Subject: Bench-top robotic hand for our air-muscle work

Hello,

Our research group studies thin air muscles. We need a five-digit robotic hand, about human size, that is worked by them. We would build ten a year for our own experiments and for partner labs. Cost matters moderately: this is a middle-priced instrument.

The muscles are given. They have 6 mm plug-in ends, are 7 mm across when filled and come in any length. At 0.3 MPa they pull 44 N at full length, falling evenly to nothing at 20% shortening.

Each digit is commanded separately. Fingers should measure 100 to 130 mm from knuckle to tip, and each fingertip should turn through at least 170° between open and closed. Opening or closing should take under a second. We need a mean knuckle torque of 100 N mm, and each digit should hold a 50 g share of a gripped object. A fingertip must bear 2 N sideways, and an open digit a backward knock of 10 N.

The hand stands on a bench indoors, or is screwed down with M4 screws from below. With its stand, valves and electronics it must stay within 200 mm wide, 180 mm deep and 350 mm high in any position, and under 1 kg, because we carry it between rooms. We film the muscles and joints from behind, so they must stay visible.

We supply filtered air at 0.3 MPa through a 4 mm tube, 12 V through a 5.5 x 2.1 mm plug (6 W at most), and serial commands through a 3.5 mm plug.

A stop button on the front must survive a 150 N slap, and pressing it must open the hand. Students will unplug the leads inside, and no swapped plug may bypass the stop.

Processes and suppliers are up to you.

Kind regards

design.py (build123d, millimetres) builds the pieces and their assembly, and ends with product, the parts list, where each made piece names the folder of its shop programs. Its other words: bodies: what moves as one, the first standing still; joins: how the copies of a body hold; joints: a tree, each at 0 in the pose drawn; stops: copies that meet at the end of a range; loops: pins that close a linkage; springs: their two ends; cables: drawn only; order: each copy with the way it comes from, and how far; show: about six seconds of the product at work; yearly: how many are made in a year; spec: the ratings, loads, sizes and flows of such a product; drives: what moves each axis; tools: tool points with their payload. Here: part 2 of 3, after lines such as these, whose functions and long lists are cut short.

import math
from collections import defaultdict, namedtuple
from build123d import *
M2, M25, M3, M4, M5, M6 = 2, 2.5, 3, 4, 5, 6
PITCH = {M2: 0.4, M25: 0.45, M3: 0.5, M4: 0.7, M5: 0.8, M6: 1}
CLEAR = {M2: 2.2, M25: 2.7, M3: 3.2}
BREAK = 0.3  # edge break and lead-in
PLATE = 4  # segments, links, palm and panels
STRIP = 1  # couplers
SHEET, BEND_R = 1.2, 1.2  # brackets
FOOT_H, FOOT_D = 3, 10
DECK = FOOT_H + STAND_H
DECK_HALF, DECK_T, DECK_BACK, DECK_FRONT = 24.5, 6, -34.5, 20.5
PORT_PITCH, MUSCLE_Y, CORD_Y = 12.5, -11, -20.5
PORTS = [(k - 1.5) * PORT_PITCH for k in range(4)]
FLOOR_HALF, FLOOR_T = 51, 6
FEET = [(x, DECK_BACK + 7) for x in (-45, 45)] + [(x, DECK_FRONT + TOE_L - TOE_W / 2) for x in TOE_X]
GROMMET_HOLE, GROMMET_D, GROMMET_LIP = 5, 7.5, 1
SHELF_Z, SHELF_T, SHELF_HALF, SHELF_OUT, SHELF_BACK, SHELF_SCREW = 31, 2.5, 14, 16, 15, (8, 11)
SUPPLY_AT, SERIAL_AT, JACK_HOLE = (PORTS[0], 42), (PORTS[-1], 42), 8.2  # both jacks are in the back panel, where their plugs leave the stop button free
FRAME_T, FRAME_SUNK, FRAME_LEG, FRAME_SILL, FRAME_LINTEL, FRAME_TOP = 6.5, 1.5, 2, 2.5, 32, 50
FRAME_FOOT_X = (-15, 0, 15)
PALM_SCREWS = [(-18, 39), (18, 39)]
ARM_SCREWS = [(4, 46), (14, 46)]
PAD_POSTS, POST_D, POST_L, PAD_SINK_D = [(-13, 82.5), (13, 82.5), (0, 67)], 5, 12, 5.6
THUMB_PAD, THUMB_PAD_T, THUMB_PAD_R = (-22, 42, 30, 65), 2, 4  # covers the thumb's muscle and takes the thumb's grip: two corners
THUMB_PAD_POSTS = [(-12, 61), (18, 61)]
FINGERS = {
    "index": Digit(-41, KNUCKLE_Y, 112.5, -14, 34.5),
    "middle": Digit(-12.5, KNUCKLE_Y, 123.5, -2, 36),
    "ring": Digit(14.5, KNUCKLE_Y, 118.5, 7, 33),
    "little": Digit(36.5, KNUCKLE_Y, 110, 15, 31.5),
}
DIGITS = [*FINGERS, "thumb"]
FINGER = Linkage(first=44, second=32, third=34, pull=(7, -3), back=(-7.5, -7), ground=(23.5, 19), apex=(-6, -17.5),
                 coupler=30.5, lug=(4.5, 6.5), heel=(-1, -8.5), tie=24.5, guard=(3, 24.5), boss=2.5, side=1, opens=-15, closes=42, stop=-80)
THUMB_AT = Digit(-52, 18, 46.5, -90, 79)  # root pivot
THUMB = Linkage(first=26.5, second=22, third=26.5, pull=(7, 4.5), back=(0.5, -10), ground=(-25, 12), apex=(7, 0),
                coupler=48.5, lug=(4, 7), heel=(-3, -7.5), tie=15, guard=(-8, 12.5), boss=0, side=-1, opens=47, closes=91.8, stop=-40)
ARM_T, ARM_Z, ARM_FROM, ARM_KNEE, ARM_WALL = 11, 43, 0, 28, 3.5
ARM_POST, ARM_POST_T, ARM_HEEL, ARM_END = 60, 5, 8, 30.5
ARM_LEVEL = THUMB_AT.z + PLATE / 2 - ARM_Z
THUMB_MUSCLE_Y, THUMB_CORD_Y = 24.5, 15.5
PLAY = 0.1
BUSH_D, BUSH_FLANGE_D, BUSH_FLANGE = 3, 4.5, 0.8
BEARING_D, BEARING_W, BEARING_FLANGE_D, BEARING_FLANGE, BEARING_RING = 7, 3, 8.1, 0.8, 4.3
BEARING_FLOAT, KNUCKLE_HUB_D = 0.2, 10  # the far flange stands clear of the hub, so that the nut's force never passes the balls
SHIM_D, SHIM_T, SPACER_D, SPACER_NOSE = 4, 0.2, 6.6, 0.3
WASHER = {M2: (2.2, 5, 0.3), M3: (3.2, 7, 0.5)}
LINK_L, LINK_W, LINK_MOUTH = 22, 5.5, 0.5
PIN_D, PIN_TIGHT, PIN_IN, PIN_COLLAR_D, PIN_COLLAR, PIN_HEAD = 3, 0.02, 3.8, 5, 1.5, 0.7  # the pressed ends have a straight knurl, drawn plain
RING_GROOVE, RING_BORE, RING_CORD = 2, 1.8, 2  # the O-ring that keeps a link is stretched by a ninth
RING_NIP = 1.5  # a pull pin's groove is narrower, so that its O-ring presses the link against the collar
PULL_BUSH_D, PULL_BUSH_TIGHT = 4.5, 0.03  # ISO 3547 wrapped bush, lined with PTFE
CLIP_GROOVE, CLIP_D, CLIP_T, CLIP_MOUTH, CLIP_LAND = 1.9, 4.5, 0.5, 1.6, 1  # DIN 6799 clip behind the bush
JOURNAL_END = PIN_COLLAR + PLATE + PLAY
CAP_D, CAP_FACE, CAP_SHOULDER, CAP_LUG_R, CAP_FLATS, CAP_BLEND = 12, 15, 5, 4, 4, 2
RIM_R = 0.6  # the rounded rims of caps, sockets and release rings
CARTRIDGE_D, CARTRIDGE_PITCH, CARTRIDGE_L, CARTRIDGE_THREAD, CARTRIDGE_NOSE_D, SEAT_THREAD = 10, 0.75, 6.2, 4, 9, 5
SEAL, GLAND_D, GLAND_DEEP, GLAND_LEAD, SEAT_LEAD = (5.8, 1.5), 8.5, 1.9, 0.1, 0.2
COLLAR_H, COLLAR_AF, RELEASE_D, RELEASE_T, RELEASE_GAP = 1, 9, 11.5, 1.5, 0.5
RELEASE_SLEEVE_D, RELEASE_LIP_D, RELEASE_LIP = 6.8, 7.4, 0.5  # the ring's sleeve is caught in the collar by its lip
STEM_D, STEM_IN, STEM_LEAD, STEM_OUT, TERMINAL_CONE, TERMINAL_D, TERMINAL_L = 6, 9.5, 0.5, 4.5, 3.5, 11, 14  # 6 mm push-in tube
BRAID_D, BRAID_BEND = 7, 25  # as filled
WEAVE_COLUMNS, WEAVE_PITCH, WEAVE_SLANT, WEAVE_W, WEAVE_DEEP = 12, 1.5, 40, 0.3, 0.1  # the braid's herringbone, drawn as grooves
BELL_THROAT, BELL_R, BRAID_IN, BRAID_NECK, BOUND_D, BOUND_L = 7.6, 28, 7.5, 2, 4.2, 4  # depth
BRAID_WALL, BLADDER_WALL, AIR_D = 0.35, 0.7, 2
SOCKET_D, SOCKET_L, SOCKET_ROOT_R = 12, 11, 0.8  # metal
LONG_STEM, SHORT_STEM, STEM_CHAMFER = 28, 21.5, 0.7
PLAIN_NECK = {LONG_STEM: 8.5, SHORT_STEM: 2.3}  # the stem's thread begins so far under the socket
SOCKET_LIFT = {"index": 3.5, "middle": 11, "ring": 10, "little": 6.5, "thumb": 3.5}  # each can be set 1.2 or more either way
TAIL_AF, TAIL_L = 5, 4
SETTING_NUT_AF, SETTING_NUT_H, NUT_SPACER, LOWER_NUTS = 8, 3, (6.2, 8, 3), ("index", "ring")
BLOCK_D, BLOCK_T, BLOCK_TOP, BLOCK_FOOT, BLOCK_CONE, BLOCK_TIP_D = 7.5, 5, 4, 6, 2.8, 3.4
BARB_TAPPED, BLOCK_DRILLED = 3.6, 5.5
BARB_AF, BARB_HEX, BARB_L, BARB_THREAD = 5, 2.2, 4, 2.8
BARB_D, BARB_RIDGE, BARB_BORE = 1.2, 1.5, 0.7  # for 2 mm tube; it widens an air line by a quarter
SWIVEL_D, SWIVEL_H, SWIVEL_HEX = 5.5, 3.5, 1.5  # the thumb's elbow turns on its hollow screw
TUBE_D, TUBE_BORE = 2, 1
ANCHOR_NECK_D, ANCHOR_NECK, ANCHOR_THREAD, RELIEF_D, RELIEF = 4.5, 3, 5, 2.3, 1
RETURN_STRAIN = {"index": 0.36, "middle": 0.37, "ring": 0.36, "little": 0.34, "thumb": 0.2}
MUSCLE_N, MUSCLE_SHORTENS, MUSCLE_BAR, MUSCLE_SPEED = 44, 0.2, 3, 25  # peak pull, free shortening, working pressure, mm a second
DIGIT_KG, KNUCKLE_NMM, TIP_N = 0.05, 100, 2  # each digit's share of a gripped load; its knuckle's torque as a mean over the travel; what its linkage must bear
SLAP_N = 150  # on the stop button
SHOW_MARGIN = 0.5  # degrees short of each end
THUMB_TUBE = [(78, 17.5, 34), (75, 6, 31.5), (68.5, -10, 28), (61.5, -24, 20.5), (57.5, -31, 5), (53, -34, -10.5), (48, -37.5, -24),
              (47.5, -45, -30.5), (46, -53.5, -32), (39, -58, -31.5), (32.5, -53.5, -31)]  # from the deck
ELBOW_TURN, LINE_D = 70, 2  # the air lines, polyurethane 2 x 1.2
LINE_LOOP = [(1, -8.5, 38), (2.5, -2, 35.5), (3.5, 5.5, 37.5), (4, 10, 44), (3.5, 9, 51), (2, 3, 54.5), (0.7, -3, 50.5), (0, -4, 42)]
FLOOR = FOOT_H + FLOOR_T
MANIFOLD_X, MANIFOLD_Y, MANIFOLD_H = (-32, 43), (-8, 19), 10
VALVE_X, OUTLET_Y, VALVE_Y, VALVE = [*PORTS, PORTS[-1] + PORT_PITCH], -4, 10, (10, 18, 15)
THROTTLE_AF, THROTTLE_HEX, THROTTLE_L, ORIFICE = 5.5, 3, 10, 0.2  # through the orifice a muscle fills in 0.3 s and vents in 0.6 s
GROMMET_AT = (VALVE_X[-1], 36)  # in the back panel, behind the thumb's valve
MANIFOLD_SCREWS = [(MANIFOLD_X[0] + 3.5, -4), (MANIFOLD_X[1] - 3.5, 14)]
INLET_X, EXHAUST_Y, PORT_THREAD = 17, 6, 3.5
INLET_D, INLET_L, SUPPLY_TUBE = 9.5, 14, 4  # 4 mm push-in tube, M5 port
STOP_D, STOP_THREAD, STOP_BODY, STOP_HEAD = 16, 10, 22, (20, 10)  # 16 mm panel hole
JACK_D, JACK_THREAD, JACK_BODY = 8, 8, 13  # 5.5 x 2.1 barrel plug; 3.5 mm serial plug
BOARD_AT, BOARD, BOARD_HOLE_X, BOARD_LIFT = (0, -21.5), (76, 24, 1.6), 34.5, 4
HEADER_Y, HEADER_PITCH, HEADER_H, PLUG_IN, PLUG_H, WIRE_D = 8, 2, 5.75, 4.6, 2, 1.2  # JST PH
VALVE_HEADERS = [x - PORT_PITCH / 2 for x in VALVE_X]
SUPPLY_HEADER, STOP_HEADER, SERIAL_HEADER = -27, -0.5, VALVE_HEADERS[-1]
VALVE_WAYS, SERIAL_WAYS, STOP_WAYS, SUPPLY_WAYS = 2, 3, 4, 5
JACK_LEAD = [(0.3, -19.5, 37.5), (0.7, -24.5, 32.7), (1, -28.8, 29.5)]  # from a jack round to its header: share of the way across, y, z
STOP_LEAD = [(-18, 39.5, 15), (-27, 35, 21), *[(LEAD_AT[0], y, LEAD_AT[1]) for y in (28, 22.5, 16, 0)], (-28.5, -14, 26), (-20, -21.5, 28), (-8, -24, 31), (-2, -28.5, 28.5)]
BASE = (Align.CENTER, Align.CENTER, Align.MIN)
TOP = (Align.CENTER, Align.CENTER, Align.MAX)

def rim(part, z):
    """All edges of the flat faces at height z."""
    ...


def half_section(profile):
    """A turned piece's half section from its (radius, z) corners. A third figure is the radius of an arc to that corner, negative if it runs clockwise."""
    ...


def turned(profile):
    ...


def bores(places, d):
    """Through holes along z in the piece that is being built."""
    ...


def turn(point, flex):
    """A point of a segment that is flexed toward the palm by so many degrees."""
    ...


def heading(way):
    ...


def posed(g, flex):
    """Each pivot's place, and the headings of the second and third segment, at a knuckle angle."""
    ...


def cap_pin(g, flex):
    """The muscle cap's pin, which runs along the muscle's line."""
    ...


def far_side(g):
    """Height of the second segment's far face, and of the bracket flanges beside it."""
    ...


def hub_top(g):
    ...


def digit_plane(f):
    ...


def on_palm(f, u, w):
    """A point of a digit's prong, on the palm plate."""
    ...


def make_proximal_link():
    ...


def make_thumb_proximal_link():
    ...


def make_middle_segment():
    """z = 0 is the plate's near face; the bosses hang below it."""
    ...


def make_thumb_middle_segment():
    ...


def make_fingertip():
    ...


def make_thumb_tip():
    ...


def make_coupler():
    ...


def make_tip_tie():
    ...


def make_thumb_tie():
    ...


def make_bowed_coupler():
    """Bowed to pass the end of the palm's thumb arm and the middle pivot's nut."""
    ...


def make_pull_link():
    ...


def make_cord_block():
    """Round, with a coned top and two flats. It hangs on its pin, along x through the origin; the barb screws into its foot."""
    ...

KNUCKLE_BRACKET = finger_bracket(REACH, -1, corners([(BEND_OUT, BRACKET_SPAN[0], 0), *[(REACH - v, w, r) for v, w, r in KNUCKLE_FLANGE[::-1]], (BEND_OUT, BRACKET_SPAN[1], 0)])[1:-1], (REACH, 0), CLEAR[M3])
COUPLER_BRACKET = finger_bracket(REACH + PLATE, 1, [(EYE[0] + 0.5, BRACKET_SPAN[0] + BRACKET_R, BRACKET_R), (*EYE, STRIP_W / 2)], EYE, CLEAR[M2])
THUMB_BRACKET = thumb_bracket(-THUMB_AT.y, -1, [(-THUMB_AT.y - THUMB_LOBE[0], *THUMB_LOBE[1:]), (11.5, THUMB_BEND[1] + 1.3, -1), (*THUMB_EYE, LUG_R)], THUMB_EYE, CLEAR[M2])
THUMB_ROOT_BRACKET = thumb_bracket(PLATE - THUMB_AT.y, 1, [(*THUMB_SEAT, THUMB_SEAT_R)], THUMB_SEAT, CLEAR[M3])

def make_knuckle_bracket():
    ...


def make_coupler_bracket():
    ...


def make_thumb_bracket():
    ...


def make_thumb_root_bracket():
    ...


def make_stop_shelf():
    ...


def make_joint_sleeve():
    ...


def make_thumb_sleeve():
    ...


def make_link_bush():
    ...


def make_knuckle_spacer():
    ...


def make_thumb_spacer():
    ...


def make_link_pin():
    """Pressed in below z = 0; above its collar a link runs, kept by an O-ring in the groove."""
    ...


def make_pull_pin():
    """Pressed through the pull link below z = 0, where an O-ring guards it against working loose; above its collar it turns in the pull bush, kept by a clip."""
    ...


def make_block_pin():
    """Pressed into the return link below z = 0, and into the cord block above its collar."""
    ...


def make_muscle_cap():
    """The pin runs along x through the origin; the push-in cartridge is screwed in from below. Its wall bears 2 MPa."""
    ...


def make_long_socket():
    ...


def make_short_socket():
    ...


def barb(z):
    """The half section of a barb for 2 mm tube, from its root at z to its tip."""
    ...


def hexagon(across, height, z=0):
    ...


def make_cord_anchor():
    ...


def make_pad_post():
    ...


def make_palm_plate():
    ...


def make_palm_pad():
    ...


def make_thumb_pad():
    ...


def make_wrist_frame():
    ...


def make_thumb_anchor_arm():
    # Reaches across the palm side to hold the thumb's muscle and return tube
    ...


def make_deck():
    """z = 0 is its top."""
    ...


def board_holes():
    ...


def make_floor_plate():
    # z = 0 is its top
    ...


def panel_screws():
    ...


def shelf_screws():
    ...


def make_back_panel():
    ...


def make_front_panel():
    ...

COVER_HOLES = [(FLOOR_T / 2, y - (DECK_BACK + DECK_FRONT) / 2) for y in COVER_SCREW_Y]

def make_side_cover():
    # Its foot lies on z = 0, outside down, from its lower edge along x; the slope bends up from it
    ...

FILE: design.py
def make_valve_board():
    # The bare board
    with BuildPart() as board:
        with BuildSketch():
            Rectangle(*BOARD[:2])
            with Locations((-BOARD_HOLE_X, 0), (BOARD_HOLE_X, 0)):
                Circle(CLEAR[M3] / 2, mode=Mode.SUBTRACT)
        extrude(amount=BOARD[2])
    return board.part


# ---- Bought pieces
def screw(d, length, head, key=None):
    """head: its (radius, z) corners from the shank upward. A hexagon socket of that key, or else a cross recess."""
    tip, top = 0.12 * d, head[-1][1]
    with BuildPart() as piece:
        revolve(half_section([(0, -length), (d / 2 - tip, -length), (d / 2, tip - length), *head, (0, top)]), Axis.Z)
        if key:
            add(hexagon(key, -0.45 * d, top), mode=Mode.SUBTRACT)
        else:
            with Locations(Pos(0, 0, top), Pos(0, 0, top) * Rot(0, 0, 90)):
                Box(1.1 * d, 0.25 * d, 0.35 * d, align=TOP, mode=Mode.SUBTRACT)
    return piece.part


def cap_screw(length, height=3):
    """With a straight knurl round its head."""
    r, grooves, depth = 2.75, 18, 0.12
    with BuildPart() as piece:
        add(screw(M3, length, [(1.5, 0), (r, 0), (r, height - 0.3), (2.5, height)], 2.5 if height == 3 else 2))
        with BuildSketch(Plane.XY.offset(0.3)):
            with PolarLocations(r + depth, grooves, 180 / grooves):
                RegularPolygon(2 * depth, 4)
        extrude(amount=height, mode=Mode.SUBTRACT)
    return piece.part


def button_screw(length):
    return screw(M3, length, [(1.5, 0), (2.85, 0), (2.85, 0.25), (2.6, 0.7), (2, 1.3), (1.3, 1.65)], 2)


def wafer_screw(length):
    return screw(M3, length, [(1.5, 0), (3, 0), (3, 0.6), (2.8, 0.8)], 1.5)


def pan_screw(d, length):
    height = {M2: 1.6, M25: 2.1}[d]
    return screw(d, length, [(d / 2, 0), (d, 0), (d, 0.45 * height), (0.85 * d, 0.8 * height), (0.6 * d, height)])


def sunk_screw(d, length, key=None):
    return screw(d, length, [(d / 2, -0.62 * d), (1.12 * d, 0)], key)


def nut(d, across, height, collar=0):
    r, edge = across / 2, min(0.09 * across, height / 3)
    with BuildPart() as piece:
        revolve(half_section([(d / 2, 0), (r, 0), (1.2 * r, edge), (1.2 * r, height - edge), (r, height), (d / 2, height)]), Axis.Z)
        add(hexagon(across, height), mode=Mode.INTERSECT)
        if collar:
            revolve(half_section([(d / 2, height), (0.95 * r, height), (0.95 * r, height + 0.6 * collar), (0.8 * r, height + collar), (d / 2, height + collar)]), Axis.Z)
    return piece.part


def ring(bore, outside, height):
    return turned([(bore / 2, 0), (outside / 2, 0), (outside / 2, height), (bore / 2, height)])


def make_bearing_outer():
    """Its flange lies on z = 0."""
    r, inside = BEARING_D / 2, BEARING_RING / 2 + 0.05
    return turned([(inside, BEARING_FLANGE - BEARING_W), (r, BEARING_FLANGE - BEARING_W), (r, 0), (BEARING_FLANGE_D / 2, 0), (BEARING_FLANGE_D / 2, BEARING_FLANGE - 0.05), (inside, BEARING_FLANGE - 0.05)])


def o_ring(bore, cord):
    with BuildPart() as piece:
        Torus((bore + cord) / 2, cord / 2)
    return piece.part


def make_pull_clip():
    """Its mouth opens toward +y."""
    with BuildPart() as clip:
        add(ring(CLIP_GROOVE, CLIP_D, CLIP_T))
        Box(CLIP_MOUTH, CLIP_D, CLIP_T, align=(Align.CENTER, Align.MIN, Align.MIN), mode=Mode.SUBTRACT)
    return clip.part


def release_sleeve():
    """The half section in which a release ring and its cartridge meet, from the top down."""
    sleeve, lip = RELEASE_SLEEVE_D / 2, RELEASE_LIP_D / 2
    return [(sleeve, COLLAR_H), (sleeve, RELEASE_LIP), (lip, RELEASE_LIP), (lip, 0), (STEM_D / 2, 0)]


def make_cartridge():
    """Its threaded body, with the grab ring inside, lies below z = 0, and its collar above. A thin spanner turns it by the collar's flats until its nose seats."""
    r, nose = CARTRIDGE_D / 2, CARTRIDGE_NOSE_D / 2
    with BuildPart() as piece:
        revolve(half_section([(STEM_D / 2, -CARTRIDGE_L), (nose, -CARTRIDGE_L), (nose, -CARTRIDGE_THREAD), (r, -CARTRIDGE_THREAD), (r, COLLAR_H), *release_sleeve()]), Axis.Z)
        with Locations(*[(side * (COLLAR_AF + CARTRIDGE_D) / 2, 0) for side in (-1, 1)]):
            Box(CARTRIDGE_D, CARTRIDGE_D, COLLAR_H, align=BASE, mode=Mode.SUBTRACT)
    return piece.part


def make_release_ring():
    r, low = RELEASE_D / 2, COLLAR_H + RELEASE_GAP
    top = low + RELEASE_T
    return turned([*release_sleeve()[::-1], (RELEASE_SLEEVE_D / 2, low), (r - RIM_R, low), (r, low + RIM_R, RIM_R), (r, top - RIM_R), (r - RIM_R, top, RIM_R), (STEM_D / 2, top)])


def make_muscle_terminal():
    """Its stem is plugged into a cartridge, whose seat's face is z = 0; the braid enters its bell from above."""
    r, stem, throat, bound = TERMINAL_D / 2, STEM_D / 2, BELL_THROAT / 2, (BOUND_D + PLAY) / 2
    mouth, floor = throat + BELL_R - math.sqrt(BELL_R ** 2 - BRAID_IN ** 2), TERMINAL_L - BRAID_IN - BRAID_NECK
    with BuildPart() as terminal:
        revolve(half_section([(AIR_D / 2, -STEM_IN), (stem - BREAK, -STEM_IN), (stem, STEM_LEAD - STEM_IN), (stem, STEM_OUT), (r - 0.3, STEM_OUT + TERMINAL_CONE - 0.8), (r, STEM_OUT + TERMINAL_CONE),
                              (r, TERMINAL_L), (mouth, TERMINAL_L), (throat, TERMINAL_L - BRAID_IN, BELL_R), (bound, floor - PLAY), (bound, floor - BOUND_L), (AIR_D / 2, floor - BOUND_L)]), Axis.Z)
        fillet(rim(terminal, TERMINAL_L), BREAK)
    return terminal.part


def muscle_tube(route, inset, wall):
    """A muscle's braid, or its inner tube so far inside the braid's skin: swollen along the route, and narrowed at both ends."""
    r, bound, end = BRAID_D / 2 - inset, BOUND_D / 2 - inset, BRAID_NECK + BOUND_L
    with BuildPart() as tube:
        with BuildLine() as path:
            FilletPolyline(*route, radius=BRAID_BEND)
        with BuildSketch(Plane.XY.offset(route[0].Z)):
            Circle(r)
            Circle(r - wall, mode=Mode.SUBTRACT)
        sweep(path=path.wire())
        with Locations(*[Plane(last, z_dir=last - before) for last, before in (route[:2], route[:-3:-1])]):
            add(turned([(r - wall, 0), (r, 0), (bound, BRAID_NECK), (bound, end), (bound - wall, end), (bound - wall, BRAID_NECK)]))
    return tube.part


def woven_braid(route):
    """The weave shows on the straight between the two bells."""
    straight, margin = route[2] - route[1], BRAID_IN / 2 + WEAVE_PITCH / 2
    rows = int((straight.length - margin - WEAVE_PITCH) / WEAVE_PITCH) + 1
    with BuildPart() as braid:
        add(muscle_tube(route, 0, BRAID_WALL))
        with Locations(Plane(route[1], z_dir=straight)):
            with Locations(*[Rot(0, 0, 360 * column / WEAVE_COLUMNS) * Pos(BRAID_D / 2, 0, margin + (row + column % 2 / 2) * WEAVE_PITCH) * Rot(WEAVE_SLANT * (-1) ** column, 0, 0)
                             for column in range(WEAVE_COLUMNS) for row in range(rows - column % 2)]):
                Box(2 * WEAVE_DEEP, 2 * WEAVE_PITCH, WEAVE_W, mode=Mode.SUBTRACT)
    return braid.part


def make_barb_fitting():
    with BuildPart() as piece:
        revolve(half_section([(0, -BARB_THREAD), (M3 / 2, -BARB_THREAD), (M3 / 2, BARB_HEX), *barb(BARB_HEX), (0, BARB_HEX + BARB_L)]), Axis.Z)
        add(hexagon(BARB_AF, BARB_HEX))
        Cylinder(BARB_BORE / 2, 4 * BARB_L, mode=Mode.SUBTRACT)
    return piece.part


ELBOW_OUTLET = Pos(0, -SWIVEL_D / 2, SWIVEL_H / 2) * Rot(90, 0, 0)


def make_swivel_elbow():
    """A barbed ring that turns on a hollow M3 screw; z = 0 is its seat."""
    with BuildPart() as piece:
        revolve(half_section([(BARB_D / 2, -BARB_THREAD), (M3 / 2, -BARB_THREAD), (M3 / 2, 0), (SWIVEL_D / 2, 0), (SWIVEL_D / 2, SWIVEL_H), (0, SWIVEL_H),
                              (0, SWIVEL_H - 1), (BARB_D / 2, SWIVEL_H - 1)]), Axis.Z)
        add(hexagon(BARB_AF, SWIVEL_HEX, SWIVEL_H))
        add(ELBOW_OUTLET * turned([(0, -BREAK), (BARB_D / 2, -BREAK), *barb(0)[1:], (0, BARB_L)]))
        with Locations(ELBOW_OUTLET * Pos(0, 0, BARB_L)):
            Cylinder(BARB_BORE / 2, BARB_L + SWIVEL_D / 2, align=TOP, mode=Mode.SUBTRACT)
    return piece.part


def make_throttle():
    """A straight push-in fitting for 2 mm tube, with an orifice in its M3 stud."""
    r, line = THROTTLE_AF / 2 - PLAY, LINE_D / 2
    with BuildPart() as piece:
        add(hexagon(THROTTLE_AF, THROTTLE_HEX))
        revolve(half_section([(0, -BARB_THREAD), (M3 / 2, -BARB_THREAD), (M3 / 2, THROTTLE_HEX), (r, THROTTLE_HEX), (r, THROTTLE_L - 1.5), (r - 1, THROTTLE_L - 1.5), (r - 1, THROTTLE_L - 0.8),
                              (r, THROTTLE_L - 0.8), (r, THROTTLE_L), (0, THROTTLE_L)]), Axis.Z)
        revolve(half_section([(0, -BARB_THREAD), (ORIFICE / 2, -BARB_THREAD), (ORIFICE / 2, -2), (line / 2, -2), (line / 2, 2), (line, 2), (line, THROTTLE_L), (0, THROTTLE_L)]), Axis.Z, mode=Mode.SUBTRACT)
    return piece.part


def island_ports():
    """The valve island's ports: the mouth, facing outward, and the thread."""
    outlets = [(Pos(x, OUTLET_Y, MANIFOLD_H), M3) for x in VALVE_X]
    return outlets + [(Pos(INLET_X, MANIFOLD_Y[1], MANIFOLD_H / 2) * Rot(-90, 0, 0), M5), (Pos(MANIFOLD_X[0], EXHAUST_Y, MANIFOLD_H / 2) * Rot(0, -90, 0), M5)]


def make_valve_island():
    (x0, x1), (y0, y1), (width, length, height) = MANIFOLD_X, MANIFOLD_Y, VALVE
    with BuildPart() as island:
        with Locations((x0, y0)):
            Box(x1 - x0, y1 - y0, MANIFOLD_H, align=Align.MIN)
        with BuildSketch(Plane.XY.offset(MANIFOLD_H)):
            with Locations(*[(x, VALVE_Y) for x in VALVE_X]):
                RectangleRounded(width, length, 1)
        extrude(amount=height)
        add(bores(MANIFOLD_SCREWS, CLEAR[M3]), mode=Mode.SUBTRACT)
        for mouth, d in island_ports():
            with Locations(mouth):
                Cylinder(d / 2, PORT_THREAD + 1.5, align=TOP, mode=Mode.SUBTRACT)
    return island.part


def make_air_inlet():
    r = INLET_D / 2
    return turned([(AIR_D / 2, -PORT_THREAD), (M5 / 2, -PORT_THREAD), (M5 / 2, 0), (r, 0), (r, INLET_L - 2), (r - 1.5, INLET_L - 2), (r - 1.5, INLET_L - 1), (r - 0.5, INLET_L - 1),
                   (r - 0.5, INLET_L), (SUPPLY_TUBE / 2, INLET_L), (SUPPLY_TUBE / 2, 2), (AIR_D / 2, 2)])


def make_silencer():
    with BuildPart() as piece:
        revolve(half_section([(0, -PORT_THREAD), (M5 / 2, -PORT_THREAD), (M5 / 2, 0), (3.2, 0), (2.5, 9), (0, 9)]), Axis.Z)
        add(hexagon(8, 3))
    return piece.part


def make_stop_button():
    r, (head, height) = STOP_D / 2, STOP_HEAD
    return turned([(0, -STOP_BODY), (r - 1, -STOP_BODY), (r - 1, -STOP_THREAD), (r, -STOP_THREAD), (r, 0), (r + 1.5, 0), (r + 1.5, 2), (r - 2, 2), (r - 2, height - 5), (head / 2, height - 5),
                   (head / 2, height - 2), (head / 2 - 4, height), (0, height)])


def panel_jack(mouth):
    r = JACK_D / 2
    return turned([(0, -JACK_BODY), (3.25, -JACK_BODY), (3.25, -JACK_THREAD), (r, -JACK_THREAD), (r, 0), (r + 1, 0), (r + 1, 2), (mouth / 2, 2), (mouth / 2, -7), (0, -7)])


def plug(ways):
    """A keyed crimp housing; z = 0 is its header's top, and its contacts lie along x."""
    width = (ways - 1) * HEADER_PITCH
    with BuildPart() as piece:
        with Locations((0, -0.55)):
            Box(width + 3.8, 4.5, PLUG_H, align=BASE)
            Box(width + 2.4, 3, PLUG_IN, align=TOP)
        with GridLocations(HEADER_PITCH, 0, ways, 1):
            Cylinder(WIRE_D / 2, 3 * PLUG_IN, mode=Mode.SUBTRACT)
    return piece.part


def make_grommet():
    """Sits in the back panel, whose middle plane is z = 0, and grips the thumb's air line."""
    groove, half = GROMMET_HOLE / 2, PLATE / 2
    side = [(LINE_D / 2, half + GROMMET_LIP), (GROMMET_D / 2 - 0.5, half + GROMMET_LIP), (GROMMET_D / 2, half), (groove, half)]
    return turned([(r, -z) for r, z in side] + side[::-1])


def make_foot():
    return turned([(0, -FOOT_H), (FOOT_D / 2 - 0.8, -FOOT_H), (FOOT_D / 2, 0), (0, 0)])


# ---- Where each copy stands, what it moves with, and the order in which it goes in
PLACES, BODIES = defaultdict(list), defaultdict(list, frame=[])
JOINS, JOINTS, STOPS, LOOPS, DRIVES, TOOLS, SPRINGS, CABLES = [], [], [], [], [], [], [], []
HOSES, FREE, ACTIVE, POSES, FLOWS, WORK, LOADS = {}, {}, {}, {}, [], [], []
FLIP = Rot(180, 0, 0)
UPRIGHT = Pos(0, 0, DECK) * Rot(90, 0, 0)


def put(piece, place, body="frame"):
    PLACES[piece].append(place)
    BODIES[body].append(copy := f"{piece}-{len(PLACES[piece])}")
    return copy


def step(copies, way, travel=25):
    return {"put": [copies] if isinstance(copies, str) else list(copies), "from": tuple(way), "travel": travel}


def group(name, steps, way, travel=25):
    return [{"group": name, "steps": steps}, step("@" + name, way, travel)]


def first(copy):
    return {"put": [copy]}


def stem_length(name):
    return LONG_STEM if name in ("middle", "ring") else SHORT_STEM


def lay(d, finish, start, between, end):
    """A tube or wire from one terminal to another; each terminal's z points out along it."""
    leaves, arrives = Plane(start), Plane(end)
    CABLES.append({"d": d, "finish": finish, "through": [["frame", tuple(leaves.origin), tuple(leaves.z_dir)], *[["frame", tuple(p)] for p in between],
                                                         ["frame", tuple(arrives.origin), tuple(-arrives.z_dir)]]})

def lay_lead(colours, start, between, header, ways, stacked=0):
    """The wires of one lead, side by side, to their plug on the valve board, over whose width they fan out;
    at the first points, so many, they lie one above the other. Gives the plug."""
    seat = Pos(BOARD_AT[0] + header[0], BOARD_AT[1] + header[1], FLOOR + BOARD_LIFT + BOARD[2] + HEADER_H)
    for n, colour in enumerate(colours):
        share = n - (len(colours) - 1) / 2
        aside, above = Vector(share * HEADER_PITCH, 0, 0), Vector(0, 0, share * (WIRE_D + PLAY))
        contact = aside * (ways - 1) / (len(colours) - 1)
        run = [Vector(p) + (above if k < stacked else aside + (contact - aside) * (k + 1) / len(between)) for k, p in enumerate(between)]
        lay(WIRE_D, f"{colour} plastic", Pos(above if stacked else aside) * start, run, Pos(contact) * seat * Pos(0, 0, PLUG_H))
    return put(f"Plug {ways}-way", seat)


def fit_cartridge(seat, body="frame"):
    """The steps that put an O-ring and a push-in cartridge into a seat, and the cartridge."""
    way, cartridge = Plane(seat).z_dir, put("Cartridge", seat, body)
    return [step(put("Cartridge seal", seat * Pos(0, 0, -CARTRIDGE_L - GLAND_DEEP / 2), body), way), step([cartridge, put("Release ring", seat, body)], way)], cartridge


def build_digit(name, f, g, socket_place, anchor_place):
    """Places one digit with its muscle and return tube. Gives the steps for its socket, its muscle, the digit itself and its return tube."""
    thumb = g is THUMB
    plane, k, far = digit_plane(f), posed(g, f.flex), far_side(g)
    out, along, palm_way = plane.z_dir, plane.y_dir, plane.x_dir
    at = lambda p=(0, 0), u=0, flex=0: plane.location * Pos(Vector(p).X, Vector(p).Y, u) * Rot(0, 0, -flex)
    spot = lambda p=(0, 0), u=0: tuple(at(p, u).position)
    one, two, three, coupler, tie, pull, back, head = (f"{name} {part}" for part in ("proximal", "middle", "tip", "coupler", "tie", "pull link", "return link", "muscle head"))
    kind = lambda finger_piece, thumb_piece: thumb_piece if thumb else finger_piece

    def locked(d, p, u, side, body):
        """A washer and a self-locking nut, from height u outward."""
        facing = Location() if side > 0 else FLIP
        return [step(put(f"Washer M{d}", at(p, u) * facing, body), out * side), step(put(f"Lock nut M{d}", at(p, u + side * WASHER[d][2]) * facing, body), out * side)]

    # First segment, with its bush, pin and bearings
    proximal = put(kind("Proximal link", "Thumb proximal link"), at(flex=f.flex), one)
    pull_bush, back_pin = put("Pull bush", at(k["pull"]), one), put("Link pin", at(k["back"]) * FLIP, one)
    JOINS.extend([copy, proximal, "press"] for copy in (pull_bush, back_pin))
    near, afar = ([put("Bearing outer ring", place, one), put("Bearing inner ring", place * Pos(0, 0, BEARING_FLANGE - BEARING_W))] for place in (at() * FLIP, at(u=hub_top(g) + BEARING_FLOAT)))
    JOINS.append([near[0], proximal, "press"])
    steps = [first(proximal), step([pull_bush, back_pin], -out), step(near, -out), step(put(kind("Knuckle spacer", "Thumb spacer"), at(u=BEARING_W - BEARING_FLANGE)), out), step(afar, out),
             step(put("Countersunk screw M2x12", at(k["lug"], PLATE), one), out)]

    # Knuckle: screw, bracket, shims, spacer and the bearings' inner rings are clamped together
    root, eye = (THUMB_ROOT_BRACKET, THUMB_BRACKET) if thumb else (KNUCKLE_BRACKET, COUPLER_BRACKET)
    aside = [first(put(kind("Knuckle bracket", "Thumb root bracket"), at((root.face, 0)))), step(put(kind("Cap screw M3x20", "Low head screw M3x16"), at(u=far)), out),
             step(put("Shim", at(u=far - SHEET) * FLIP), -out)]
    steps += group(f"{name} root", aside, out) + [step(put("Shim", at(u=-BEARING_FLANGE) * FLIP), -out)] + locked(M3, (0, 0), -BEARING_FLANGE - SHIM_T, -1, "frame")

    # Third segment, with the tie that turns it as the middle joint bends. The tie's screws are tightened before the second segment covers their heads.
    sleeve, joint_screw, bush = kind("Joint sleeve", "Thumb sleeve"), kind("Low head screw M3x16", "Low head screw M3x14"), BUSH_FLANGE + STRIP + PLAY
    pivot = lambda p, body: [step(put(joint_screw, at(p) * FLIP, body), -out), step(put(sleeve, at(p, PLATE), body), out)]
    tip = put(kind("Fingertip", "Thumb tip"), at(k["d"], 0, k["third"]), three)
    aside = [first(tip), step(put("Countersunk screw M2x10", at(k["heel"], PLATE), three), out), step(put("Link bush", at(k["heel"]) * FLIP, three), -out),
             step(put(kind("Tip tie", "Thumb tie"), at(k["lug"], PLAY / 2 - bush, heading(k["heel"] - k["lug"])), tie), -out), *locked(M2, k["heel"], -bush, -1, three)]
    steps += [step(put("Link bush", at(k["lug"]) * FLIP, one), -out), *group(three, aside, -out), *locked(M2, k["lug"], -bush, -1, one), *pivot(k["p"], one), *pivot(k["d"], three)]

    # Second segment, on two clamped sleeves, with the coupler that bends the middle joint as the knuckle turns
    middle = put(kind("Middle segment", "Thumb middle segment"), at(k["p"], far - PLATE, k["second"]), two)
    grounded = [first(put(kind("Coupler", "Bowed coupler"), at(k["ground"], far + BUSH_FLANGE + PLAY / 2, heading(k["apex"] - k["ground"])), coupler)),
                step(put("Link bush", at(k["ground"], far)), -out), step(put(kind("Coupler bracket", "Thumb bracket"), at((eye.face, 0))), -out),
                step(put("Pan screw M2x6", at(k["ground"], far - SHEET) * FLIP), -out), *locked(M2, k["ground"], far + bush, 1, "frame")]
    aside = [first(middle),
             step(put(kind("Countersunk screw M2x12", "Countersunk screw M2x8"), at(k["guard"], far), two), out), step(put("Nut M2", at(k["guard"], far - PLATE) * FLIP, two), -out),
             step(put("Countersunk screw M2x10", at(k["apex"], far - PLATE) * FLIP, two), -out), step(put("Link bush", at(k["apex"], far), two), out),
             *group(coupler, grounded, out), *locked(M2, k["apex"], far + bush, 1, two)]
    steps += group(two, aside, out) + locked(M3, k["p"], far + PLAY, 1, one) + locked(M3, k["d"], far + PLAY, 1, three)

    # Pull link with its two pins and the muscle's cap
    eye_at, link_u, ring_u = cap_pin(g, f.flex), -PIN_COLLAR - PLAY / 2, PLATE + PLAY + RING_CORD / 2
    hang = lambda top, foot, body: put("Pull link", at(top, link_u - PLATE, heading(foot - top)), body)
    cap_place = plane.location * Plane((eye_at.X, eye_at.Y, PLATE / 2), x_dir=(0, 0, 1), z_dir=(0, 1, 0)).location
    head_seat = cap_place * Pos(0, 0, -CAP_FACE) * FLIP
    cap, (into_cap, cap_cartridge) = put("Muscle cap", cap_place, head), fit_cartridge(head_seat, head)
    link, pins = hang(k["pull"], eye_at, pull), [put("Pull pin", at(k["pull"], link_u), pull), put("Link pin", at(eye_at, link_u), pull)]
    JOINS.extend([pin, link, "press"] for pin in pins)
    aside = [first(link), step(pins, out), step(put("O-ring", at(k["pull"], link_u - PLATE - RING_NIP / 2 - PLAY), pull), -out),
             *group(f"{name} cap", [first(cap), *into_cap], out), step(put("O-ring", at(eye_at, ring_u - PLAY / 2), pull), out)]
    clip_place = at(k["pull"], link_u + JOURNAL_END, heading(-k["pull"]))
    steps += [*group(pull, aside, -out), step(put("Pull clip", clip_place, pull), -clip_place.y_axis.direction, 8)]

    # Return link with the cord block, which the tube keeps pointing at its anchor
    cord_to = plane.to_local_coords((anchor_place * Pos(0, 0, ANCHOR_NECK + BARB_HEX)).position)
    cord = lambda flex: (Vector(cord_to.X, cord_to.Y) - turn(g.back, flex)).normalized()
    block_at = k["back"] + cord(f.flex) * LINK_L
    block_place = at(block_at, (BLOCK_T - PLAY) / 2, heading(cord(f.flex))) * Rot(90, 0, 0) * Rot(0, 0, 90)
    barb_place = block_place * Pos(0, 0, -BLOCK_FOOT) * FLIP
    link, pin, block = hang(k["back"], block_at, back), put("Block pin", at(block_at, link_u), back), put("Cord block", block_place, back)
    block_barb = put("Barb fitting", barb_place, back)
    JOINS.extend([[pin, link, "press"], [pin, block, "press"]])
    aside = [first(link), step(pin, out), step(block, out), step(block_barb, Plane(barb_place).z_dir)]
    steps += [*group(back, aside, -out), step(put("O-ring", at(k["back"], -PIN_COLLAR - ring_u), one), -out)]

    # Muscle: its head slides on the braid by as much as the braid shortens
    seat, stem = socket_place * Pos(0, 0, SOCKET_L), stem_length(name)
    stand = put("Short socket" if stem == SHORT_STEM else "Long socket", socket_place)
    into_socket, cartridge = fit_cartridge(seat)
    foot_terminal, head_terminal = put(f"{name.capitalize()} terminal", seat), put(f"{name.capitalize()} terminal", head_seat, head)
    braid, bladder = (put(f"{name.capitalize()} {part}", seat) for part in ("braid", "inner tube"))
    stroke = [eye_at.Y - cap_pin(g, flex).Y for flex in (g.opens, g.closes)]
    route = [seat * Pos(0, 0, TERMINAL_L - BRAID_IN), seat * Pos(0, 0, TERMINAL_L - BRAID_IN / 2), head_seat * Pos(0, 0, TERMINAL_L + 2), head_seat * Pos(0, 0, TERMINAL_L - BRAID_IN + stroke[1])]
    HOSES[f"{name.capitalize()} braid"] = [Plane(seat).to_local_coords(place.position) for place in route]
    mouth = (seat * Pos(0, 0, TERMINAL_L)).position
    taut = at(turn(g.pull, g.opens), PLATE / 2).position - mouth
    ACTIVE[name] = round(taut.length - LINK_L - CAP_FACE - TERMINAL_L + 2 * BRAID_IN)
    closed_pull = round(MUSCLE_N * (1 - (stroke[1] - stroke[0]) / (MUSCLE_SHORTENS * ACTIVE[name])), 1)
    JOINS.extend([[foot_terminal, cartridge, "press"], [head_terminal, cap_cartridge, "press"]])  # each stem is held by a grab ring until its release ring is pushed
    LOADS.extend([{"on": stand, "newtons": MUSCLE_N, "way": tuple(taut.normalized()), "at": tuple(mouth)}, {"in": stand, "bar": MUSCLE_BAR},
                  {"on": cap, "newtons": MUSCLE_N, "way": tuple(-along), "at": tuple(head_seat.position)}])
    FLOWS.append({"of": "air", "bar": MUSCLE_BAR, "in": tuple((socket_place * Pos(0, 0, TAIL_L - stem)).position), "out": tuple(route[1].position), "bore": 1.5})
    rise = Plane(socket_place).z_dir
    anchor = put("Cord anchor", anchor_place)
    socket_steps = [step(anchor, rise), *group(f"{name} socket", [first(stand), *into_socket], rise, 40)]  # the anchor is tightened before the socket stands beside its hexagon
    muscle_step = step([foot_terminal, braid, bladder, head_terminal], rise, 15)

    # Return tube, stretched between the two barbs
    start, ridge = ((anchor_place * Pos(0, 0, ANCHOR_NECK + BARB_HEX + z)).position for z in (0, BARB_L / 2))
    end = (barb_place * Pos(0, 0, BARB_HEX)).position
    tube = put(f"{name.capitalize()} return tube", Plane(end, z_dir=ridge - end).location, back)
    HOSES[f"{name.capitalize()} return tube"] = (ridge - end).length + BARB_L / 2
    between_barbs = (at(turn(g.back, g.opens), PLATE / 2).position - start).length - LINK_L - BLOCK_FOOT - BARB_HEX - 2 * BARB_L
    FREE[name] = round(2 * between_barbs / (1 + RETURN_STRAIN[name])) / 2 + 2 * BARB_L
    SPRINGS.append({"copy": tube, "from": ["frame", tuple(start)], "to": [back, tuple(end)]})

    # Bracket screws, through both brackets and the palm
    screws, nuts = [], []
    for n, (w, u) in enumerate(root.screws):
        low = n == 1 and name in ("middle", "ring")  # a flat head lets the neighbour's pull link and O-ring pass by 0.8
        hole = Pos(on_palm(f, u, w)[0], 0, DECK + on_palm(f, u, w)[1])
        screws.append(put("Wafer screw M3x12" if low else "Cap screw M3x12", hole * Pos(0, -SHEET, 0) * Rot(90, 0, 0)))
        nuts.append(put("Lock nut M3", hole * Pos(0, PLATE + SHEET, 0) * Rot(-90, 0, 0)))
    mount_steps = [*group(name, steps, along, 90), step(screws, -palm_way), step(nuts, palm_way, 8)]
    tube_step = {"put": [tube], "in_place": "threaded"}  # it is stretched and pushed onto its two barbs

    # Axes
    axis = tuple(-out)
    hinge = lambda joint, on, moves, p, **more: JOINTS.append({"name": f"{name} {joint}", "type": "hinge", "on": on, "moves": moves, "at": spot(p, PLATE / 2), "axis": axis, **more})
    JOINTS.append({"name": f"{name} muscle", "type": "slide", "on": "frame", "moves": head, "at": tuple(head_seat.position), "axis": tuple(-along), "range": stroke})
    hinge("knuckle", "frame", one, (0, 0), range=[g.opens - f.flex, g.closes - f.flex])
    STOPS.extend([{"joint": f"{name} knuckle", "at": g.opens - f.flex, "between": [middle, proximal]},
                  {"joint": f"{name} knuckle", "at": g.closes - f.flex, "between": kind([middle, proximal], [tip, "Thumb pad-1"])}])
    hinge("middle joint", one, two, k["p"])
    hinge("end joint", two, three, k["d"])
    hinge("coupler", "frame", coupler, k["ground"])
    hinge("tie", one, tie, k["lug"])
    hinge("pull link", one, pull, k["pull"])
    hinge("return link", one, back, k["back"])
    LOOPS.append({"type": "slot", "between": [back, "frame"], "at": tuple(start), "axis": axis, "along": tuple(Plane(barb_place).z_dir)})
    LOOPS.extend({"between": pair, "at": spot(p, PLATE / 2), "axis": axis} for pair, p in (([coupler, two], k["apex"]), ([tie, three], k["heel"]), ([pull, head], eye_at)))
    DRIVES.append({"joint": f"{name} muscle", "by": [braid, head_terminal], "rated": closed_pull, "peak": MUSCLE_N, "speed": MUSCLE_SPEED})
    TOOLS.append({"on": tip, "at": spot(k["d"] + turn((0, g.third), k["third"]), PLATE / 2), "payload_kg": DIGIT_KG})
    LOADS.append({"on": tip, "newtons": TIP_N, "way": tuple(-at(flex=k["third"]).x_axis.direction), "at": TOOLS[-1]["at"]})
    WORK.append({"drive": f"{name} muscle", "by": "fluid", "out": f"{name} knuckle", "travel": g.closes - g.opens, "newtons": KNUCKLE_NMM, "rated": round((MUSCLE_N + closed_pull) / 2)})
    for pose, flex in (("open", g.opens + SHOW_MARGIN), ("grip", f.flex), ("closed", g.closes - SHOW_MARGIN)):
        POSES[name, pose] = {f"{name} knuckle": flex - f.flex}
    return socket_steps, [muscle_step], mount_steps, [tube_step]


def build_hand():
    """Places everything, and gives the order of assembly."""
    up, back, right = Vector(0, 0, 1), Vector(0, -1, 0), Vector(1, 0, 0)
    facing_palm = Rot(-90, 0, 0)
    upright = lambda y: Pos(0, y, 0) * UPRIGHT
    through = lambda piece, places, y, facing: [put(piece, Pos(x, y, DECK + z) * facing) for x, z in places]

    hand = [first(put("Deck", Pos(0, 0, DECK))), step(put("Wrist frame", upright(FRAME_T)), up),
            step([put("Cap screw M3x8", Pos(x, FRAME_T / 2, DECK - DECK_T) * FLIP) for x in FRAME_FOOT_X], -up),
            step(put("Palm plate", upright(PLATE)), back), step(through("Button screw M3x6", PALM_SCREWS, FRAME_T, facing_palm), -back),
            step(put("Thumb anchor arm", Pos(0, 0, DECK + ARM_Z)), -back), step(through("Button screw M3x10", ARM_SCREWS, FRAME_T + ARM_WALL, facing_palm), -back),
            step(through("Pad post", PAD_POSTS, PLATE, facing_palm), -back), step(through("Pan screw M2.5x8", PAD_POSTS, 0, Rot(90, 0, 0)), back)]
    digits, fittings = [], []
    for (name, f), x in zip(FINGERS.items(), PORTS):
        lift = SOCKET_LIFT[name]
        digits.append(build_digit(name, f, FINGER, Pos(x, MUSCLE_Y, DECK + lift), Pos(x, CORD_Y, DECK)))
        stem_end = DECK + lift - stem_length(name)
        fitting = Pos(x, MUSCLE_Y, stem_end) * FLIP
        under = Pos(x, MUSCLE_Y, DECK - DECK_T) * FLIP
        if name in LOWER_NUTS:
            fittings.append(step(put("Nut spacer", under), -up))
            under *= Pos(0, 0, NUT_SPACER[2])
        fittings += [step(put("Thin nut M6", under), -up), step(put("Barb fitting", fitting), -up)]
        lay(LINE_D, "clear", fitting * Pos(0, 0, BARB_HEX + BARB_L), [(x - math.copysign(aside, x) * (1 if abs(x) > PORT_PITCH else 0.7), y, z) for aside, y, z in LINE_LOOP],
            Pos(x, OUTLET_Y, FLOOR + MANIFOLD_H + THROTTLE_L))
    level, across, foot = DECK + THUMB_AT.z + PLATE / 2, Rot(0, -90, 0), ARM_POST - SOCKET_LIFT["thumb"]
    digits.append(build_digit("thumb", THUMB_AT, THUMB, Pos(foot, THUMB_MUSCLE_Y, level) * across, Pos(ARM_POST, THUMB_CORD_Y, level) * across))
    elbow = Pos(foot + SHORT_STEM, THUMB_MUSCLE_Y, level) * Rot(0, 90, 0) * Rot(0, 0, ELBOW_TURN)
    fittings += [step(put("Thin nut M6", Pos(ARM_POST + ARM_POST_T, THUMB_MUSCLE_Y, level) * Rot(0, 90, 0)), right), step(put("Swivel elbow", elbow), right)]
    sockets, muscles, mounts, tubes = (sum(stage, []) for stage in zip(*digits))
    hand += sockets + muscles + mounts + fittings + tubes  # each muscle is set and locked once its digit is on, with the deck's underside still open
    pad_face = 2 * PLATE + POST_L
    pad = [first(put("Palm pad", upright(pad_face))), step(through("Pad post", THUMB_PAD_POSTS, pad_face, facing_palm), -back),
           step(through("Pan screw M2.5x8", THUMB_PAD_POSTS, pad_face - PLATE, Rot(90, 0, 0)), back)]
    thumb_face = pad_face + POST_L + THUMB_PAD_T
    hand += [*group("pad", pad, -back, 5), step(through("Countersunk screw M2.5x8", PAD_POSTS, pad_face, facing_palm), -back, 10),
             step(put("Thumb pad", upright(thumb_face)), -back, 5), step(through("Pan screw M2.5x8", THUMB_PAD_POSTS, thumb_face, facing_palm), -back, 10)]

    # Floor plate with the valves and their board
    floor_plate = put("Floor plate", Pos(0, 0, FLOOR))
    feet = [put("Foot", Pos(x, y, FOOT_H)) for x, y in FEET]
    JOINS.extend([f, floor_plate, "glue"] for f in feet)
    *outlets, inlet, exhaust = (Pos(0, 0, FLOOR) * mouth for mouth, _ in island_ports())
    island = [first(put("Valve island", Pos(0, 0, FLOOR))), step([put("Throttle", place) for place in outlets], up),
              step(put("Air inlet", inlet), -back), step(put("Silencer", exhaust), -right)]
    board_z = FLOOR + BOARD_LIFT
    order = [first(floor_plate), step(feet, -up), *group("valves", island, up),
             step([put("Low head screw M3x14", Pos(x, y, FLOOR + MANIFOLD_H)) for x, y in MANIFOLD_SCREWS], up),
             step([put("Board spacer", Pos(x, y, FLOOR)) for x, y in board_holes()], up), step(put("Valve board", Pos(*BOARD_AT, board_z)), back, 30),
             step([put("Button screw M3x10", Pos(x, y, board_z + BOARD[2])) for x, y in board_holes()], up)]
    grommet = Pos(GROMMET_AT[0], DECK_BACK - PLATE / 2, GROMMET_AT[1]) * Rot(90, 0, 0)
    in_grommet = [(grommet * Pos(0, 0, z)).position for z in (2.5 * PLATE, PLATE, -PLATE, -4 * PLATE, -6.5 * PLATE)]
    lay(LINE_D, "clear", elbow * ELBOW_OUTLET * Pos(0, 0, BARB_L), [(x, y, DECK + z) for x, y, z in THUMB_TUBE] + in_grommet, outlets[-1] * Pos(0, 0, THROTTLE_L))
    valve_top = FLOOR + MANIFOLD_H + VALVE[2]
    plugs = [lay_lead(("red", "black"), Pos(x - VALVE[0] / 4, VALVE_Y - VALVE[1] / 2, valve_top - 2) * Rot(90, 0, 0), [(header + 0.5, OUTLET_Y - 4, valve_top - 3)], (header, HEADER_Y), VALVE_WAYS)
             for x, header in zip(VALVE_X, VALVE_HEADERS)]

    # Front panel with the stop button
    face = DECK_FRONT + PLATE
    button = Pos(0, face + SHELF_OUT, SHELF_Z)
    stop_button = put("Stop button", button)
    front = [first(put("Front panel", upright(face))), step(put("Stop shelf", Pos(0, face, SHELF_Z) * Rot(0, 0, 90)), -back),
             step(through("Button screw M3x12", shelf_screws(), face + SHELF_T, facing_palm), -back), step(through("Lock nut M3", shelf_screws(), DECK_FRONT, Rot(90, 0, 0)), back),
             step(stop_button, up, 30), step(put("Stop nut", button * Pos(0, 0, -SHELF_T) * FLIP), -up)]
    plugs.append(lay_lead(("red", "red"), button * Pos(1 - STOP_D / 2, 0, 4 - STOP_BODY) * Rot(0, -90, 0), STOP_LEAD, (STOP_HEADER, -HEADER_Y), STOP_WAYS, len(STOP_LEAD) - 1))
    LOADS.append({"on": stop_button, "newtons": SLAP_N, "way": tuple(-up), "at": tuple((button * Pos(0, 0, STOP_HEAD[1])).position)})

    # Back panel with the jacks
    rear_face = DECK_BACK - PLATE
    rear = [first(put("Back panel", Pos(0, rear_face, DECK) * Rot(90, 180, 0)))]
    for piece, (x, z), header, ways, colours in (("Supply jack", SUPPLY_AT, SUPPLY_HEADER, SUPPLY_WAYS, ("red", "black")),
                                                 ("Serial jack", SERIAL_AT, SERIAL_HEADER, SERIAL_WAYS, ("yellow", "green", "black"))):
        rear += [step(put(piece, Pos(x, rear_face, z) * Rot(90, 0, 0)), back), step(put("Jack nut", Pos(x, DECK_BACK, z) * facing_palm), -back)]
        plugs.append(lay_lead(colours, Pos(x, rear_face + JACK_BODY, z) * facing_palm, [(x + share * (header - x), *place) for share, *place in JACK_LEAD], (header, -HEADER_Y), ways))
    rear.append(step(put("Grommet", grommet), back, 10))

    # Both panels stand on the floor plate by their lower keys; the hand is lowered onto the upper ones, and the side covers go on last
    screws = lambda y, facing, high: through("Button screw M3x8", [p for p in panel_screws() if (p[1] > -DECK_T) == high], y, facing)
    order += [*group("front", front, -back, 40), step(screws(face, facing_palm, False), -back),
              *group("back", rear, back), step(screws(rear_face, Rot(90, 0, 0), False), back), step(plugs, up, 8),
              *group("hand", hand, up, 60), step(screws(face, facing_palm, True), -back), step(screws(rear_face, Rot(90, 0, 0), True), back)]
    for side in (-1, 1):
        cover = Plane((side * (FLOOR_HALF + SHEET), (DECK_BACK + DECK_FRONT) / 2, FOOT_H), x_dir=up, z_dir=-side * right).location
        order += [step(put("Side cover", cover), side * right), step([put("Button screw M3x6", cover * Pos(*hole) * FLIP) for hole in COVER_HOLES], side * right)]
    return order


ORDER = build_hand()

if __name__ == "__main__":
    copies = lambda piece, shape: [place * shape for place in PLACES[piece]]
    braid = lambda name: copies(f"{name} braid", woven_braid(HOSES[f"{name} braid"]))
    inner_tube = lambda name: copies(f"{name} inner tube", muscle_tube(HOSES[f"{name} braid"], BRAID_WALL + PLAY / 2, BLADDER_WALL))
    return_tube = lambda name: copies(f"{name} return tube", ring(TUBE_BORE, TUBE_D, HOSES[f"{name} return tube"]))
    assembly = Compound(children=[
        *copies("Floor plate", make_floor_plate()),  # Floor plate
        *copies("Front panel", make_front_panel()),  # Front panel
        *copies("Back panel", make_back_panel()),  # Back panel
        *copies("Side cover", make_side_cover()),  # Side cover
        *copies("Stop shelf", make_stop_shelf()),  # Stop shelf
        *copies("Deck", make_deck()),  # Deck
        *copies("Wrist frame", make_wrist_frame()),  # Wrist frame
        *copies("Palm plate", make_palm_plate()),  # Palm plate
        *copies("Palm pad", make_palm_pad()),  # Palm pad
        *copies("Thumb pad", make_thumb_pad()),  # Thumb pad
        *copies("Pad post", make_pad_post()),  # Pad post
        *copies("Thumb anchor arm", make_thumb_anchor_arm()),  # Thumb anchor arm
        *copies("Knuckle bracket", make_knuckle_bracket()),  # Knuckle bracket
        *copies("Coupler bracket", make_coupler_bracket()),  # Coupler bracket
        *copies("Thumb bracket", make_thumb_bracket()),  # Thumb bracket
        *copies("Thumb root bracket", make_thumb_root_bracket()),  # Thumb root bracket
        *copies("Proximal link", make_proximal_link()),  # Proximal link
        *copies("Middle segment", make_middle_segment()),  # Middle segment
        *copies("Fingertip", make_fingertip()),  # Fingertip
        *copies("Coupler", make_coupler()),  # Coupler
        *copies("Tip tie", make_tip_tie()),  # Tip tie
        *copies("Thumb proximal link", make_thumb_proximal_link()),  # Thumb proximal link
        *copies("Thumb middle segment", make_thumb_middle_segment()),  # Thumb middle segment
        *copies("Thumb tip", make_thumb_tip()),  # Thumb tip
        *copies("Bowed coupler", make_bowed_coupler()),  # Bowed coupler
        *copies("Thumb tie", make_thumb_tie()),  # Thumb tie
        *copies("Pull link", make_pull_link()),  # Pull link
        *copies("Link pin", make_link_pin()),  # Link pin
        *copies("Pull pin", make_pull_pin()),  # Pull pin
        *copies("Block pin", make_block_pin()),  # Block pin
        *copies("Cord block", make_cord_block()),  # Cord block
        *copies("Cord anchor", make_cord_anchor()),  # Cord anchor
        *copies("Muscle cap", make_muscle_cap()),  # Muscle cap
        *copies("Long socket", make_long_socket()),  # Long socket
        *copies("Short socket", make_short_socket()),  # Short socket
        *copies("Joint sleeve", make_joint_sleeve()),  # Joint sleeve
        *copies("Thumb sleeve", make_thumb_sleeve()),  # Thumb sleeve
        *copies("Link bush", make_link_bush()),  # Link bush
        *copies("Knuckle spacer", make_knuckle_spacer()),  # Knuckle spacer
        *copies("Thumb spacer", make_thumb_spacer()),  # Thumb spacer
        *copies("Valve board", make_valve_board()),  # Valve board
        *copies("Index terminal", make_muscle_terminal()),  # Index terminal
        *copies("Middle terminal", make_muscle_terminal()),  # Middle terminal
        *copies("Ring terminal", make_muscle_terminal()),  # Ring terminal
        *copies("Little terminal", make_muscle_terminal()),  # Little terminal
        *copies("Thumb terminal", make_muscle_terminal()),  # Thumb terminal
        *braid("Index"),  # Index braid
        *braid("Middle"),  # Middle braid
        *braid("Ring"),  # Ring braid
        *braid("Little"),  # Little braid
        *braid("Thumb"),  # Thumb braid
        *inner_tube("Index"),  # Index inner tube
        *inner_tube("Middle"),  # Middle inner tube
        *inner_tube("Ring"),  # Ring inner tube
        *inner_tube("Little"),  # Little inner tube
        *inner_tube("Thumb"),  # Thumb inner tube
        *return_tube("Index"),  # Index return tube
        *return_tube("Middle"),  # Middle return tube
        *return_tube("Ring"),  # Ring return tube
        *return_tube("Little"),  # Little return tube
        *return_tube("Thumb"),  # Thumb return tube
        *copies("Cartridge", make_cartridge()),  # Cartridge
        *copies("Release ring", make_release_ring()),  # Release ring
        *copies("Cartridge seal", o_ring(*SEAL)),  # Cartridge seal
        *copies("Barb fitting", make_barb_fitting()),  # Barb fitting
        *copies("Throttle", make_throttle()),  # Throttle
        *copies("Swivel elbow", make_swivel_elbow()),  # Swivel elbow
        *copies("Valve island", make_valve_island()),  # Valve island
        *copies("Air inlet", make_air_inlet()),  # Air inlet
        *copies("Silencer", make_silencer()),  # Silencer
        *copies("Stop button", make_stop_button()),  # Stop button
        *copies("Stop nut", nut(STOP_D, 19, 2.5)),  # Stop nut
        *copies("Supply jack", panel_jack(5.6)),  # Supply jack
        *copies("Serial jack", panel_jack(3.6)),  # Serial jack
        *copies("Jack nut", nut(JACK_D, 13, 4)),  # Jack nut
        *copies("Plug 2-way", plug(VALVE_WAYS)),  # Plug 2-way
        *copies("Plug 3-way", plug(SERIAL_WAYS)),  # Plug 3-way

        *copies("Plug 4-way", plug(STOP_WAYS)),  # Plug 4-way
        *copies("Plug 5-way", plug(SUPPLY_WAYS)),  # Plug 5-way
        *copies("Bearing outer ring", make_bearing_outer()),  # Bearing outer ring
        *copies("Bearing inner ring", ring(M3, BEARING_RING, BEARING_W)),  # Bearing inner ring
        *copies("Shim", ring(M3 + PLAY, SHIM_D, SHIM_T)),  # Shim
        *copies("O-ring", o_ring(RING_BORE, RING_CORD)),  # O-ring
        *copies("Pull bush", ring(PIN_D, PULL_BUSH_D + PULL_BUSH_TIGHT, PLATE)),  # Pull bush
        *copies("Pull clip", make_pull_clip()),  # Pull clip
        *copies("Foot", make_foot()),  # Foot
        *copies("Grommet", make_grommet()),  # Grommet
        *copies("Board spacer", ring(CLEAR[M3], 6, BOARD_LIFT)),  # Board spacer
        *copies("Nut spacer", ring(*NUT_SPACER)),  # Nut spacer
        *copies("Cap screw M3x8", cap_screw(8)),  # Cap screw M3x8
        *copies("Cap screw M3x12", cap_screw(12)),  # Cap screw M3x12
        *copies("Cap screw M3x20", cap_screw(20)),  # Cap screw M3x20
        *copies("Low head screw M3x14", cap_screw(14, 2)),  # Low head screw M3x14
        *copies("Low head screw M3x16", cap_screw(16, 2)),  # Low head screw M3x16
        *copies("Button screw M3x6", button_screw(6)),  # Button screw M3x6
        *copies("Button screw M3x8", button_screw(8)),  # Button screw M3x8
        *copies("Button screw M3x10", button_screw(10)),  # Button screw M3x10
        *copies("Button screw M3x12", button_screw(12)),  # Button screw M3x12
        *copies("Wafer screw M3x12", wafer_screw(12)),  # Wafer screw M3x12
        *copies("Pan screw M2x6", pan_screw(M2, 6)),  # Pan screw M2x6
        *copies("Pan screw M2.5x8", pan_screw(M25, 8)),  # Pan screw M2.5x8
        *copies("Countersunk screw M2x8", sunk_screw(M2, 8)),  # Countersunk screw M2x8
        *copies("Countersunk screw M2x10", sunk_screw(M2, 10)),  # Countersunk screw M2x10
        *copies("Countersunk screw M2x12", sunk_screw(M2, 12)),  # Countersunk screw M2x12
        *copies("Countersunk screw M2.5x8", sunk_screw(M25, 8, 1.5)),  # Countersunk screw M2.5x8
        *copies("Washer M2", ring(*WASHER[M2])),  # Washer M2
        *copies("Washer M3", ring(*WASHER[M3])),  # Washer M3
        *copies("Nut M2", nut(M2, 4, 1.6)),  # Nut M2
        *copies("Lock nut M2", nut(M2, 4, 1.6, 0.6)),  # Lock nut M2
        *copies("Lock nut M3", nut(M3, 5.5, 2.4, 1.6)),  # Lock nut M3
        *copies("Thin nut M6", nut(M6, SETTING_NUT_AF, SETTING_NUT_H)),  # Thin nut M6
    ])


def made(piece, material, finish, **more):
    return {piece: {"folder": piece.lower().replace(" ", "_"), "material": material, "finish": finish, **more}}


def bought(piece, name, finish=None, material=None, grams=None, **more):
    return {piece: {"bought": name, **{key: value for key, value in dict(finish=finish, material=material, grams=grams).items() if value}, **more}}


def thread(male, d, start, end, fine=None):
    return {"male": male, "d": d, "pitch": fine or PITCH[d], "from": tuple(start), "to": tuple(end)}


ALUMINIUM, BENDING_ALUMINIUM = "aluminium 6061-T6", "aluminium 5052-H32"
ACETAL, STAINLESS, TURNING_STEEL, BRASS = "acetal (POM)", "stainless steel 304", "stainless steel 303", "brass C360"
BLACK, WHITE, WHITE_PAINT, STEEL = "#14151c plastic", "#e9ebe6 plastic", "#e9ebe6 paint", "stainless steel"
MUSCLE = {d: f"air muscle actuator made to length {ACTIVE[d]} mm, 44 N at 0.3 MPa, 6 mm plug-in ends with bell mouths" for d in DIGITS}
PUSH_IN = "screw-in push-in cartridge M10x0.75 for 6 mm tube, 12.5 mm insertion"
PIECES = [
    *[made(p, ALUMINIUM, "aluminium") for p in ("Floor plate", "Wrist frame", "Proximal link", "Thumb proximal link", "Pull link", "Cord block", "Pad post")],
    made("Deck", ALUMINIUM, "aluminium", threads=[thread(False, d, (x, y, 0), (x, y, -DECK_T)) for x in PORTS for d, y in ((M6, MUSCLE_Y), (M3, CORD_Y))]),
    made("Thumb anchor arm", ALUMINIUM, "aluminium", threads=[thread(False, d, (ARM_POST, y, ARM_LEVEL), (ARM_POST + ARM_POST_T, y, ARM_LEVEL)) for d, y in ((M6, THUMB_MUSCLE_Y), (M3, THUMB_CORD_Y))]),
    made("Palm plate", ALUMINIUM, "black anodised"),
    made("Side cover", BENDING_ALUMINIUM, "black anodised"),
    *[made(p, ACETAL, BLACK) for p in ("Front panel", "Back panel", "Palm pad", "Thumb pad", "Middle segment", "Fingertip", "Thumb middle segment", "Thumb tip")],
    *[made(p, STAINLESS, STEEL) for p in ("Knuckle bracket", "Coupler bracket", "Thumb bracket", "Thumb root bracket", "Coupler", "Tip tie", "Bowed coupler", "Thumb tie")],
    made("Stop shelf", BENDING_ALUMINIUM, "aluminium"),
    *[made(p, TURNING_STEEL, STEEL) for p in ("Link pin", "Pull pin", "Block pin", "Joint sleeve", "Thumb sleeve", "Knuckle spacer", "Thumb spacer")],
    made("Link bush", BRASS, "nickel"),
    made("Cord anchor", BRASS, "nickel", threads=[thread(True, M3, (0, 0, -ANCHOR_THREAD), (0, 0, -RELIEF))]),
    made("Muscle cap", ACETAL, WHITE, threads=[thread(False, CARTRIDGE_D, (0, 0, -CAP_FACE), (0, 0, SEAT_THREAD - CAP_FACE), CARTRIDGE_PITCH)]),
    *[made(p, ALUMINIUM, WHITE_PAINT, threads=[thread(True, M6, (0, 0, -stem), (0, 0, -PLAIN_NECK[stem])), thread(False, M3, (0, 0, -stem), (0, 0, BARB_TAPPED - stem)),
                                               thread(False, CARTRIDGE_D, (0, 0, SOCKET_L), (0, 0, SOCKET_L - SEAT_THREAD), CARTRIDGE_PITCH)])
      for p, stem in (("Long socket", LONG_STEM), ("Short socket", SHORT_STEM))],
    made("Valve board", "FR4", "green"),
    *[bought(f"{d.capitalize()} terminal", MUSCLE[d], WHITE, ACETAL, 0.9) for d in DIGITS],
    *[bought(f"{d.capitalize()} braid", MUSCLE[d], "#4a4e58 plastic", "PA6", 0.5) for d in DIGITS],
    *[bought(f"{d.capitalize()} inner tube", MUSCLE[d], "white rubber", "silicone", 0.6) for d in DIGITS],
    *[bought(f"{d.capitalize()} return tube", f"elastic silicone tube 2 x 1, 55 Shore A, free length {FREE[d]:g}", "clear", "silicone", 0.2) for d in DIGITS],
    bought("Cartridge", PUSH_IN, "nickel", BRASS, 2.5, threads=[thread(True, CARTRIDGE_D, (0, 0, 0), (0, 0, -CARTRIDGE_THREAD), CARTRIDGE_PITCH)]),
    bought("Release ring", PUSH_IN, "#dcd9d0 plastic", ACETAL, 0.15),
    bought("Cartridge seal", "ORING {}x{}".format(*SEAL)),
    bought("Barb fitting", "barb fitting M3 for 2 mm tube, with sealant", "nickel", BRASS, 0.6, threads=[thread(True, M3, (0, 0, 0), (0, 0, -BARB_THREAD))]),
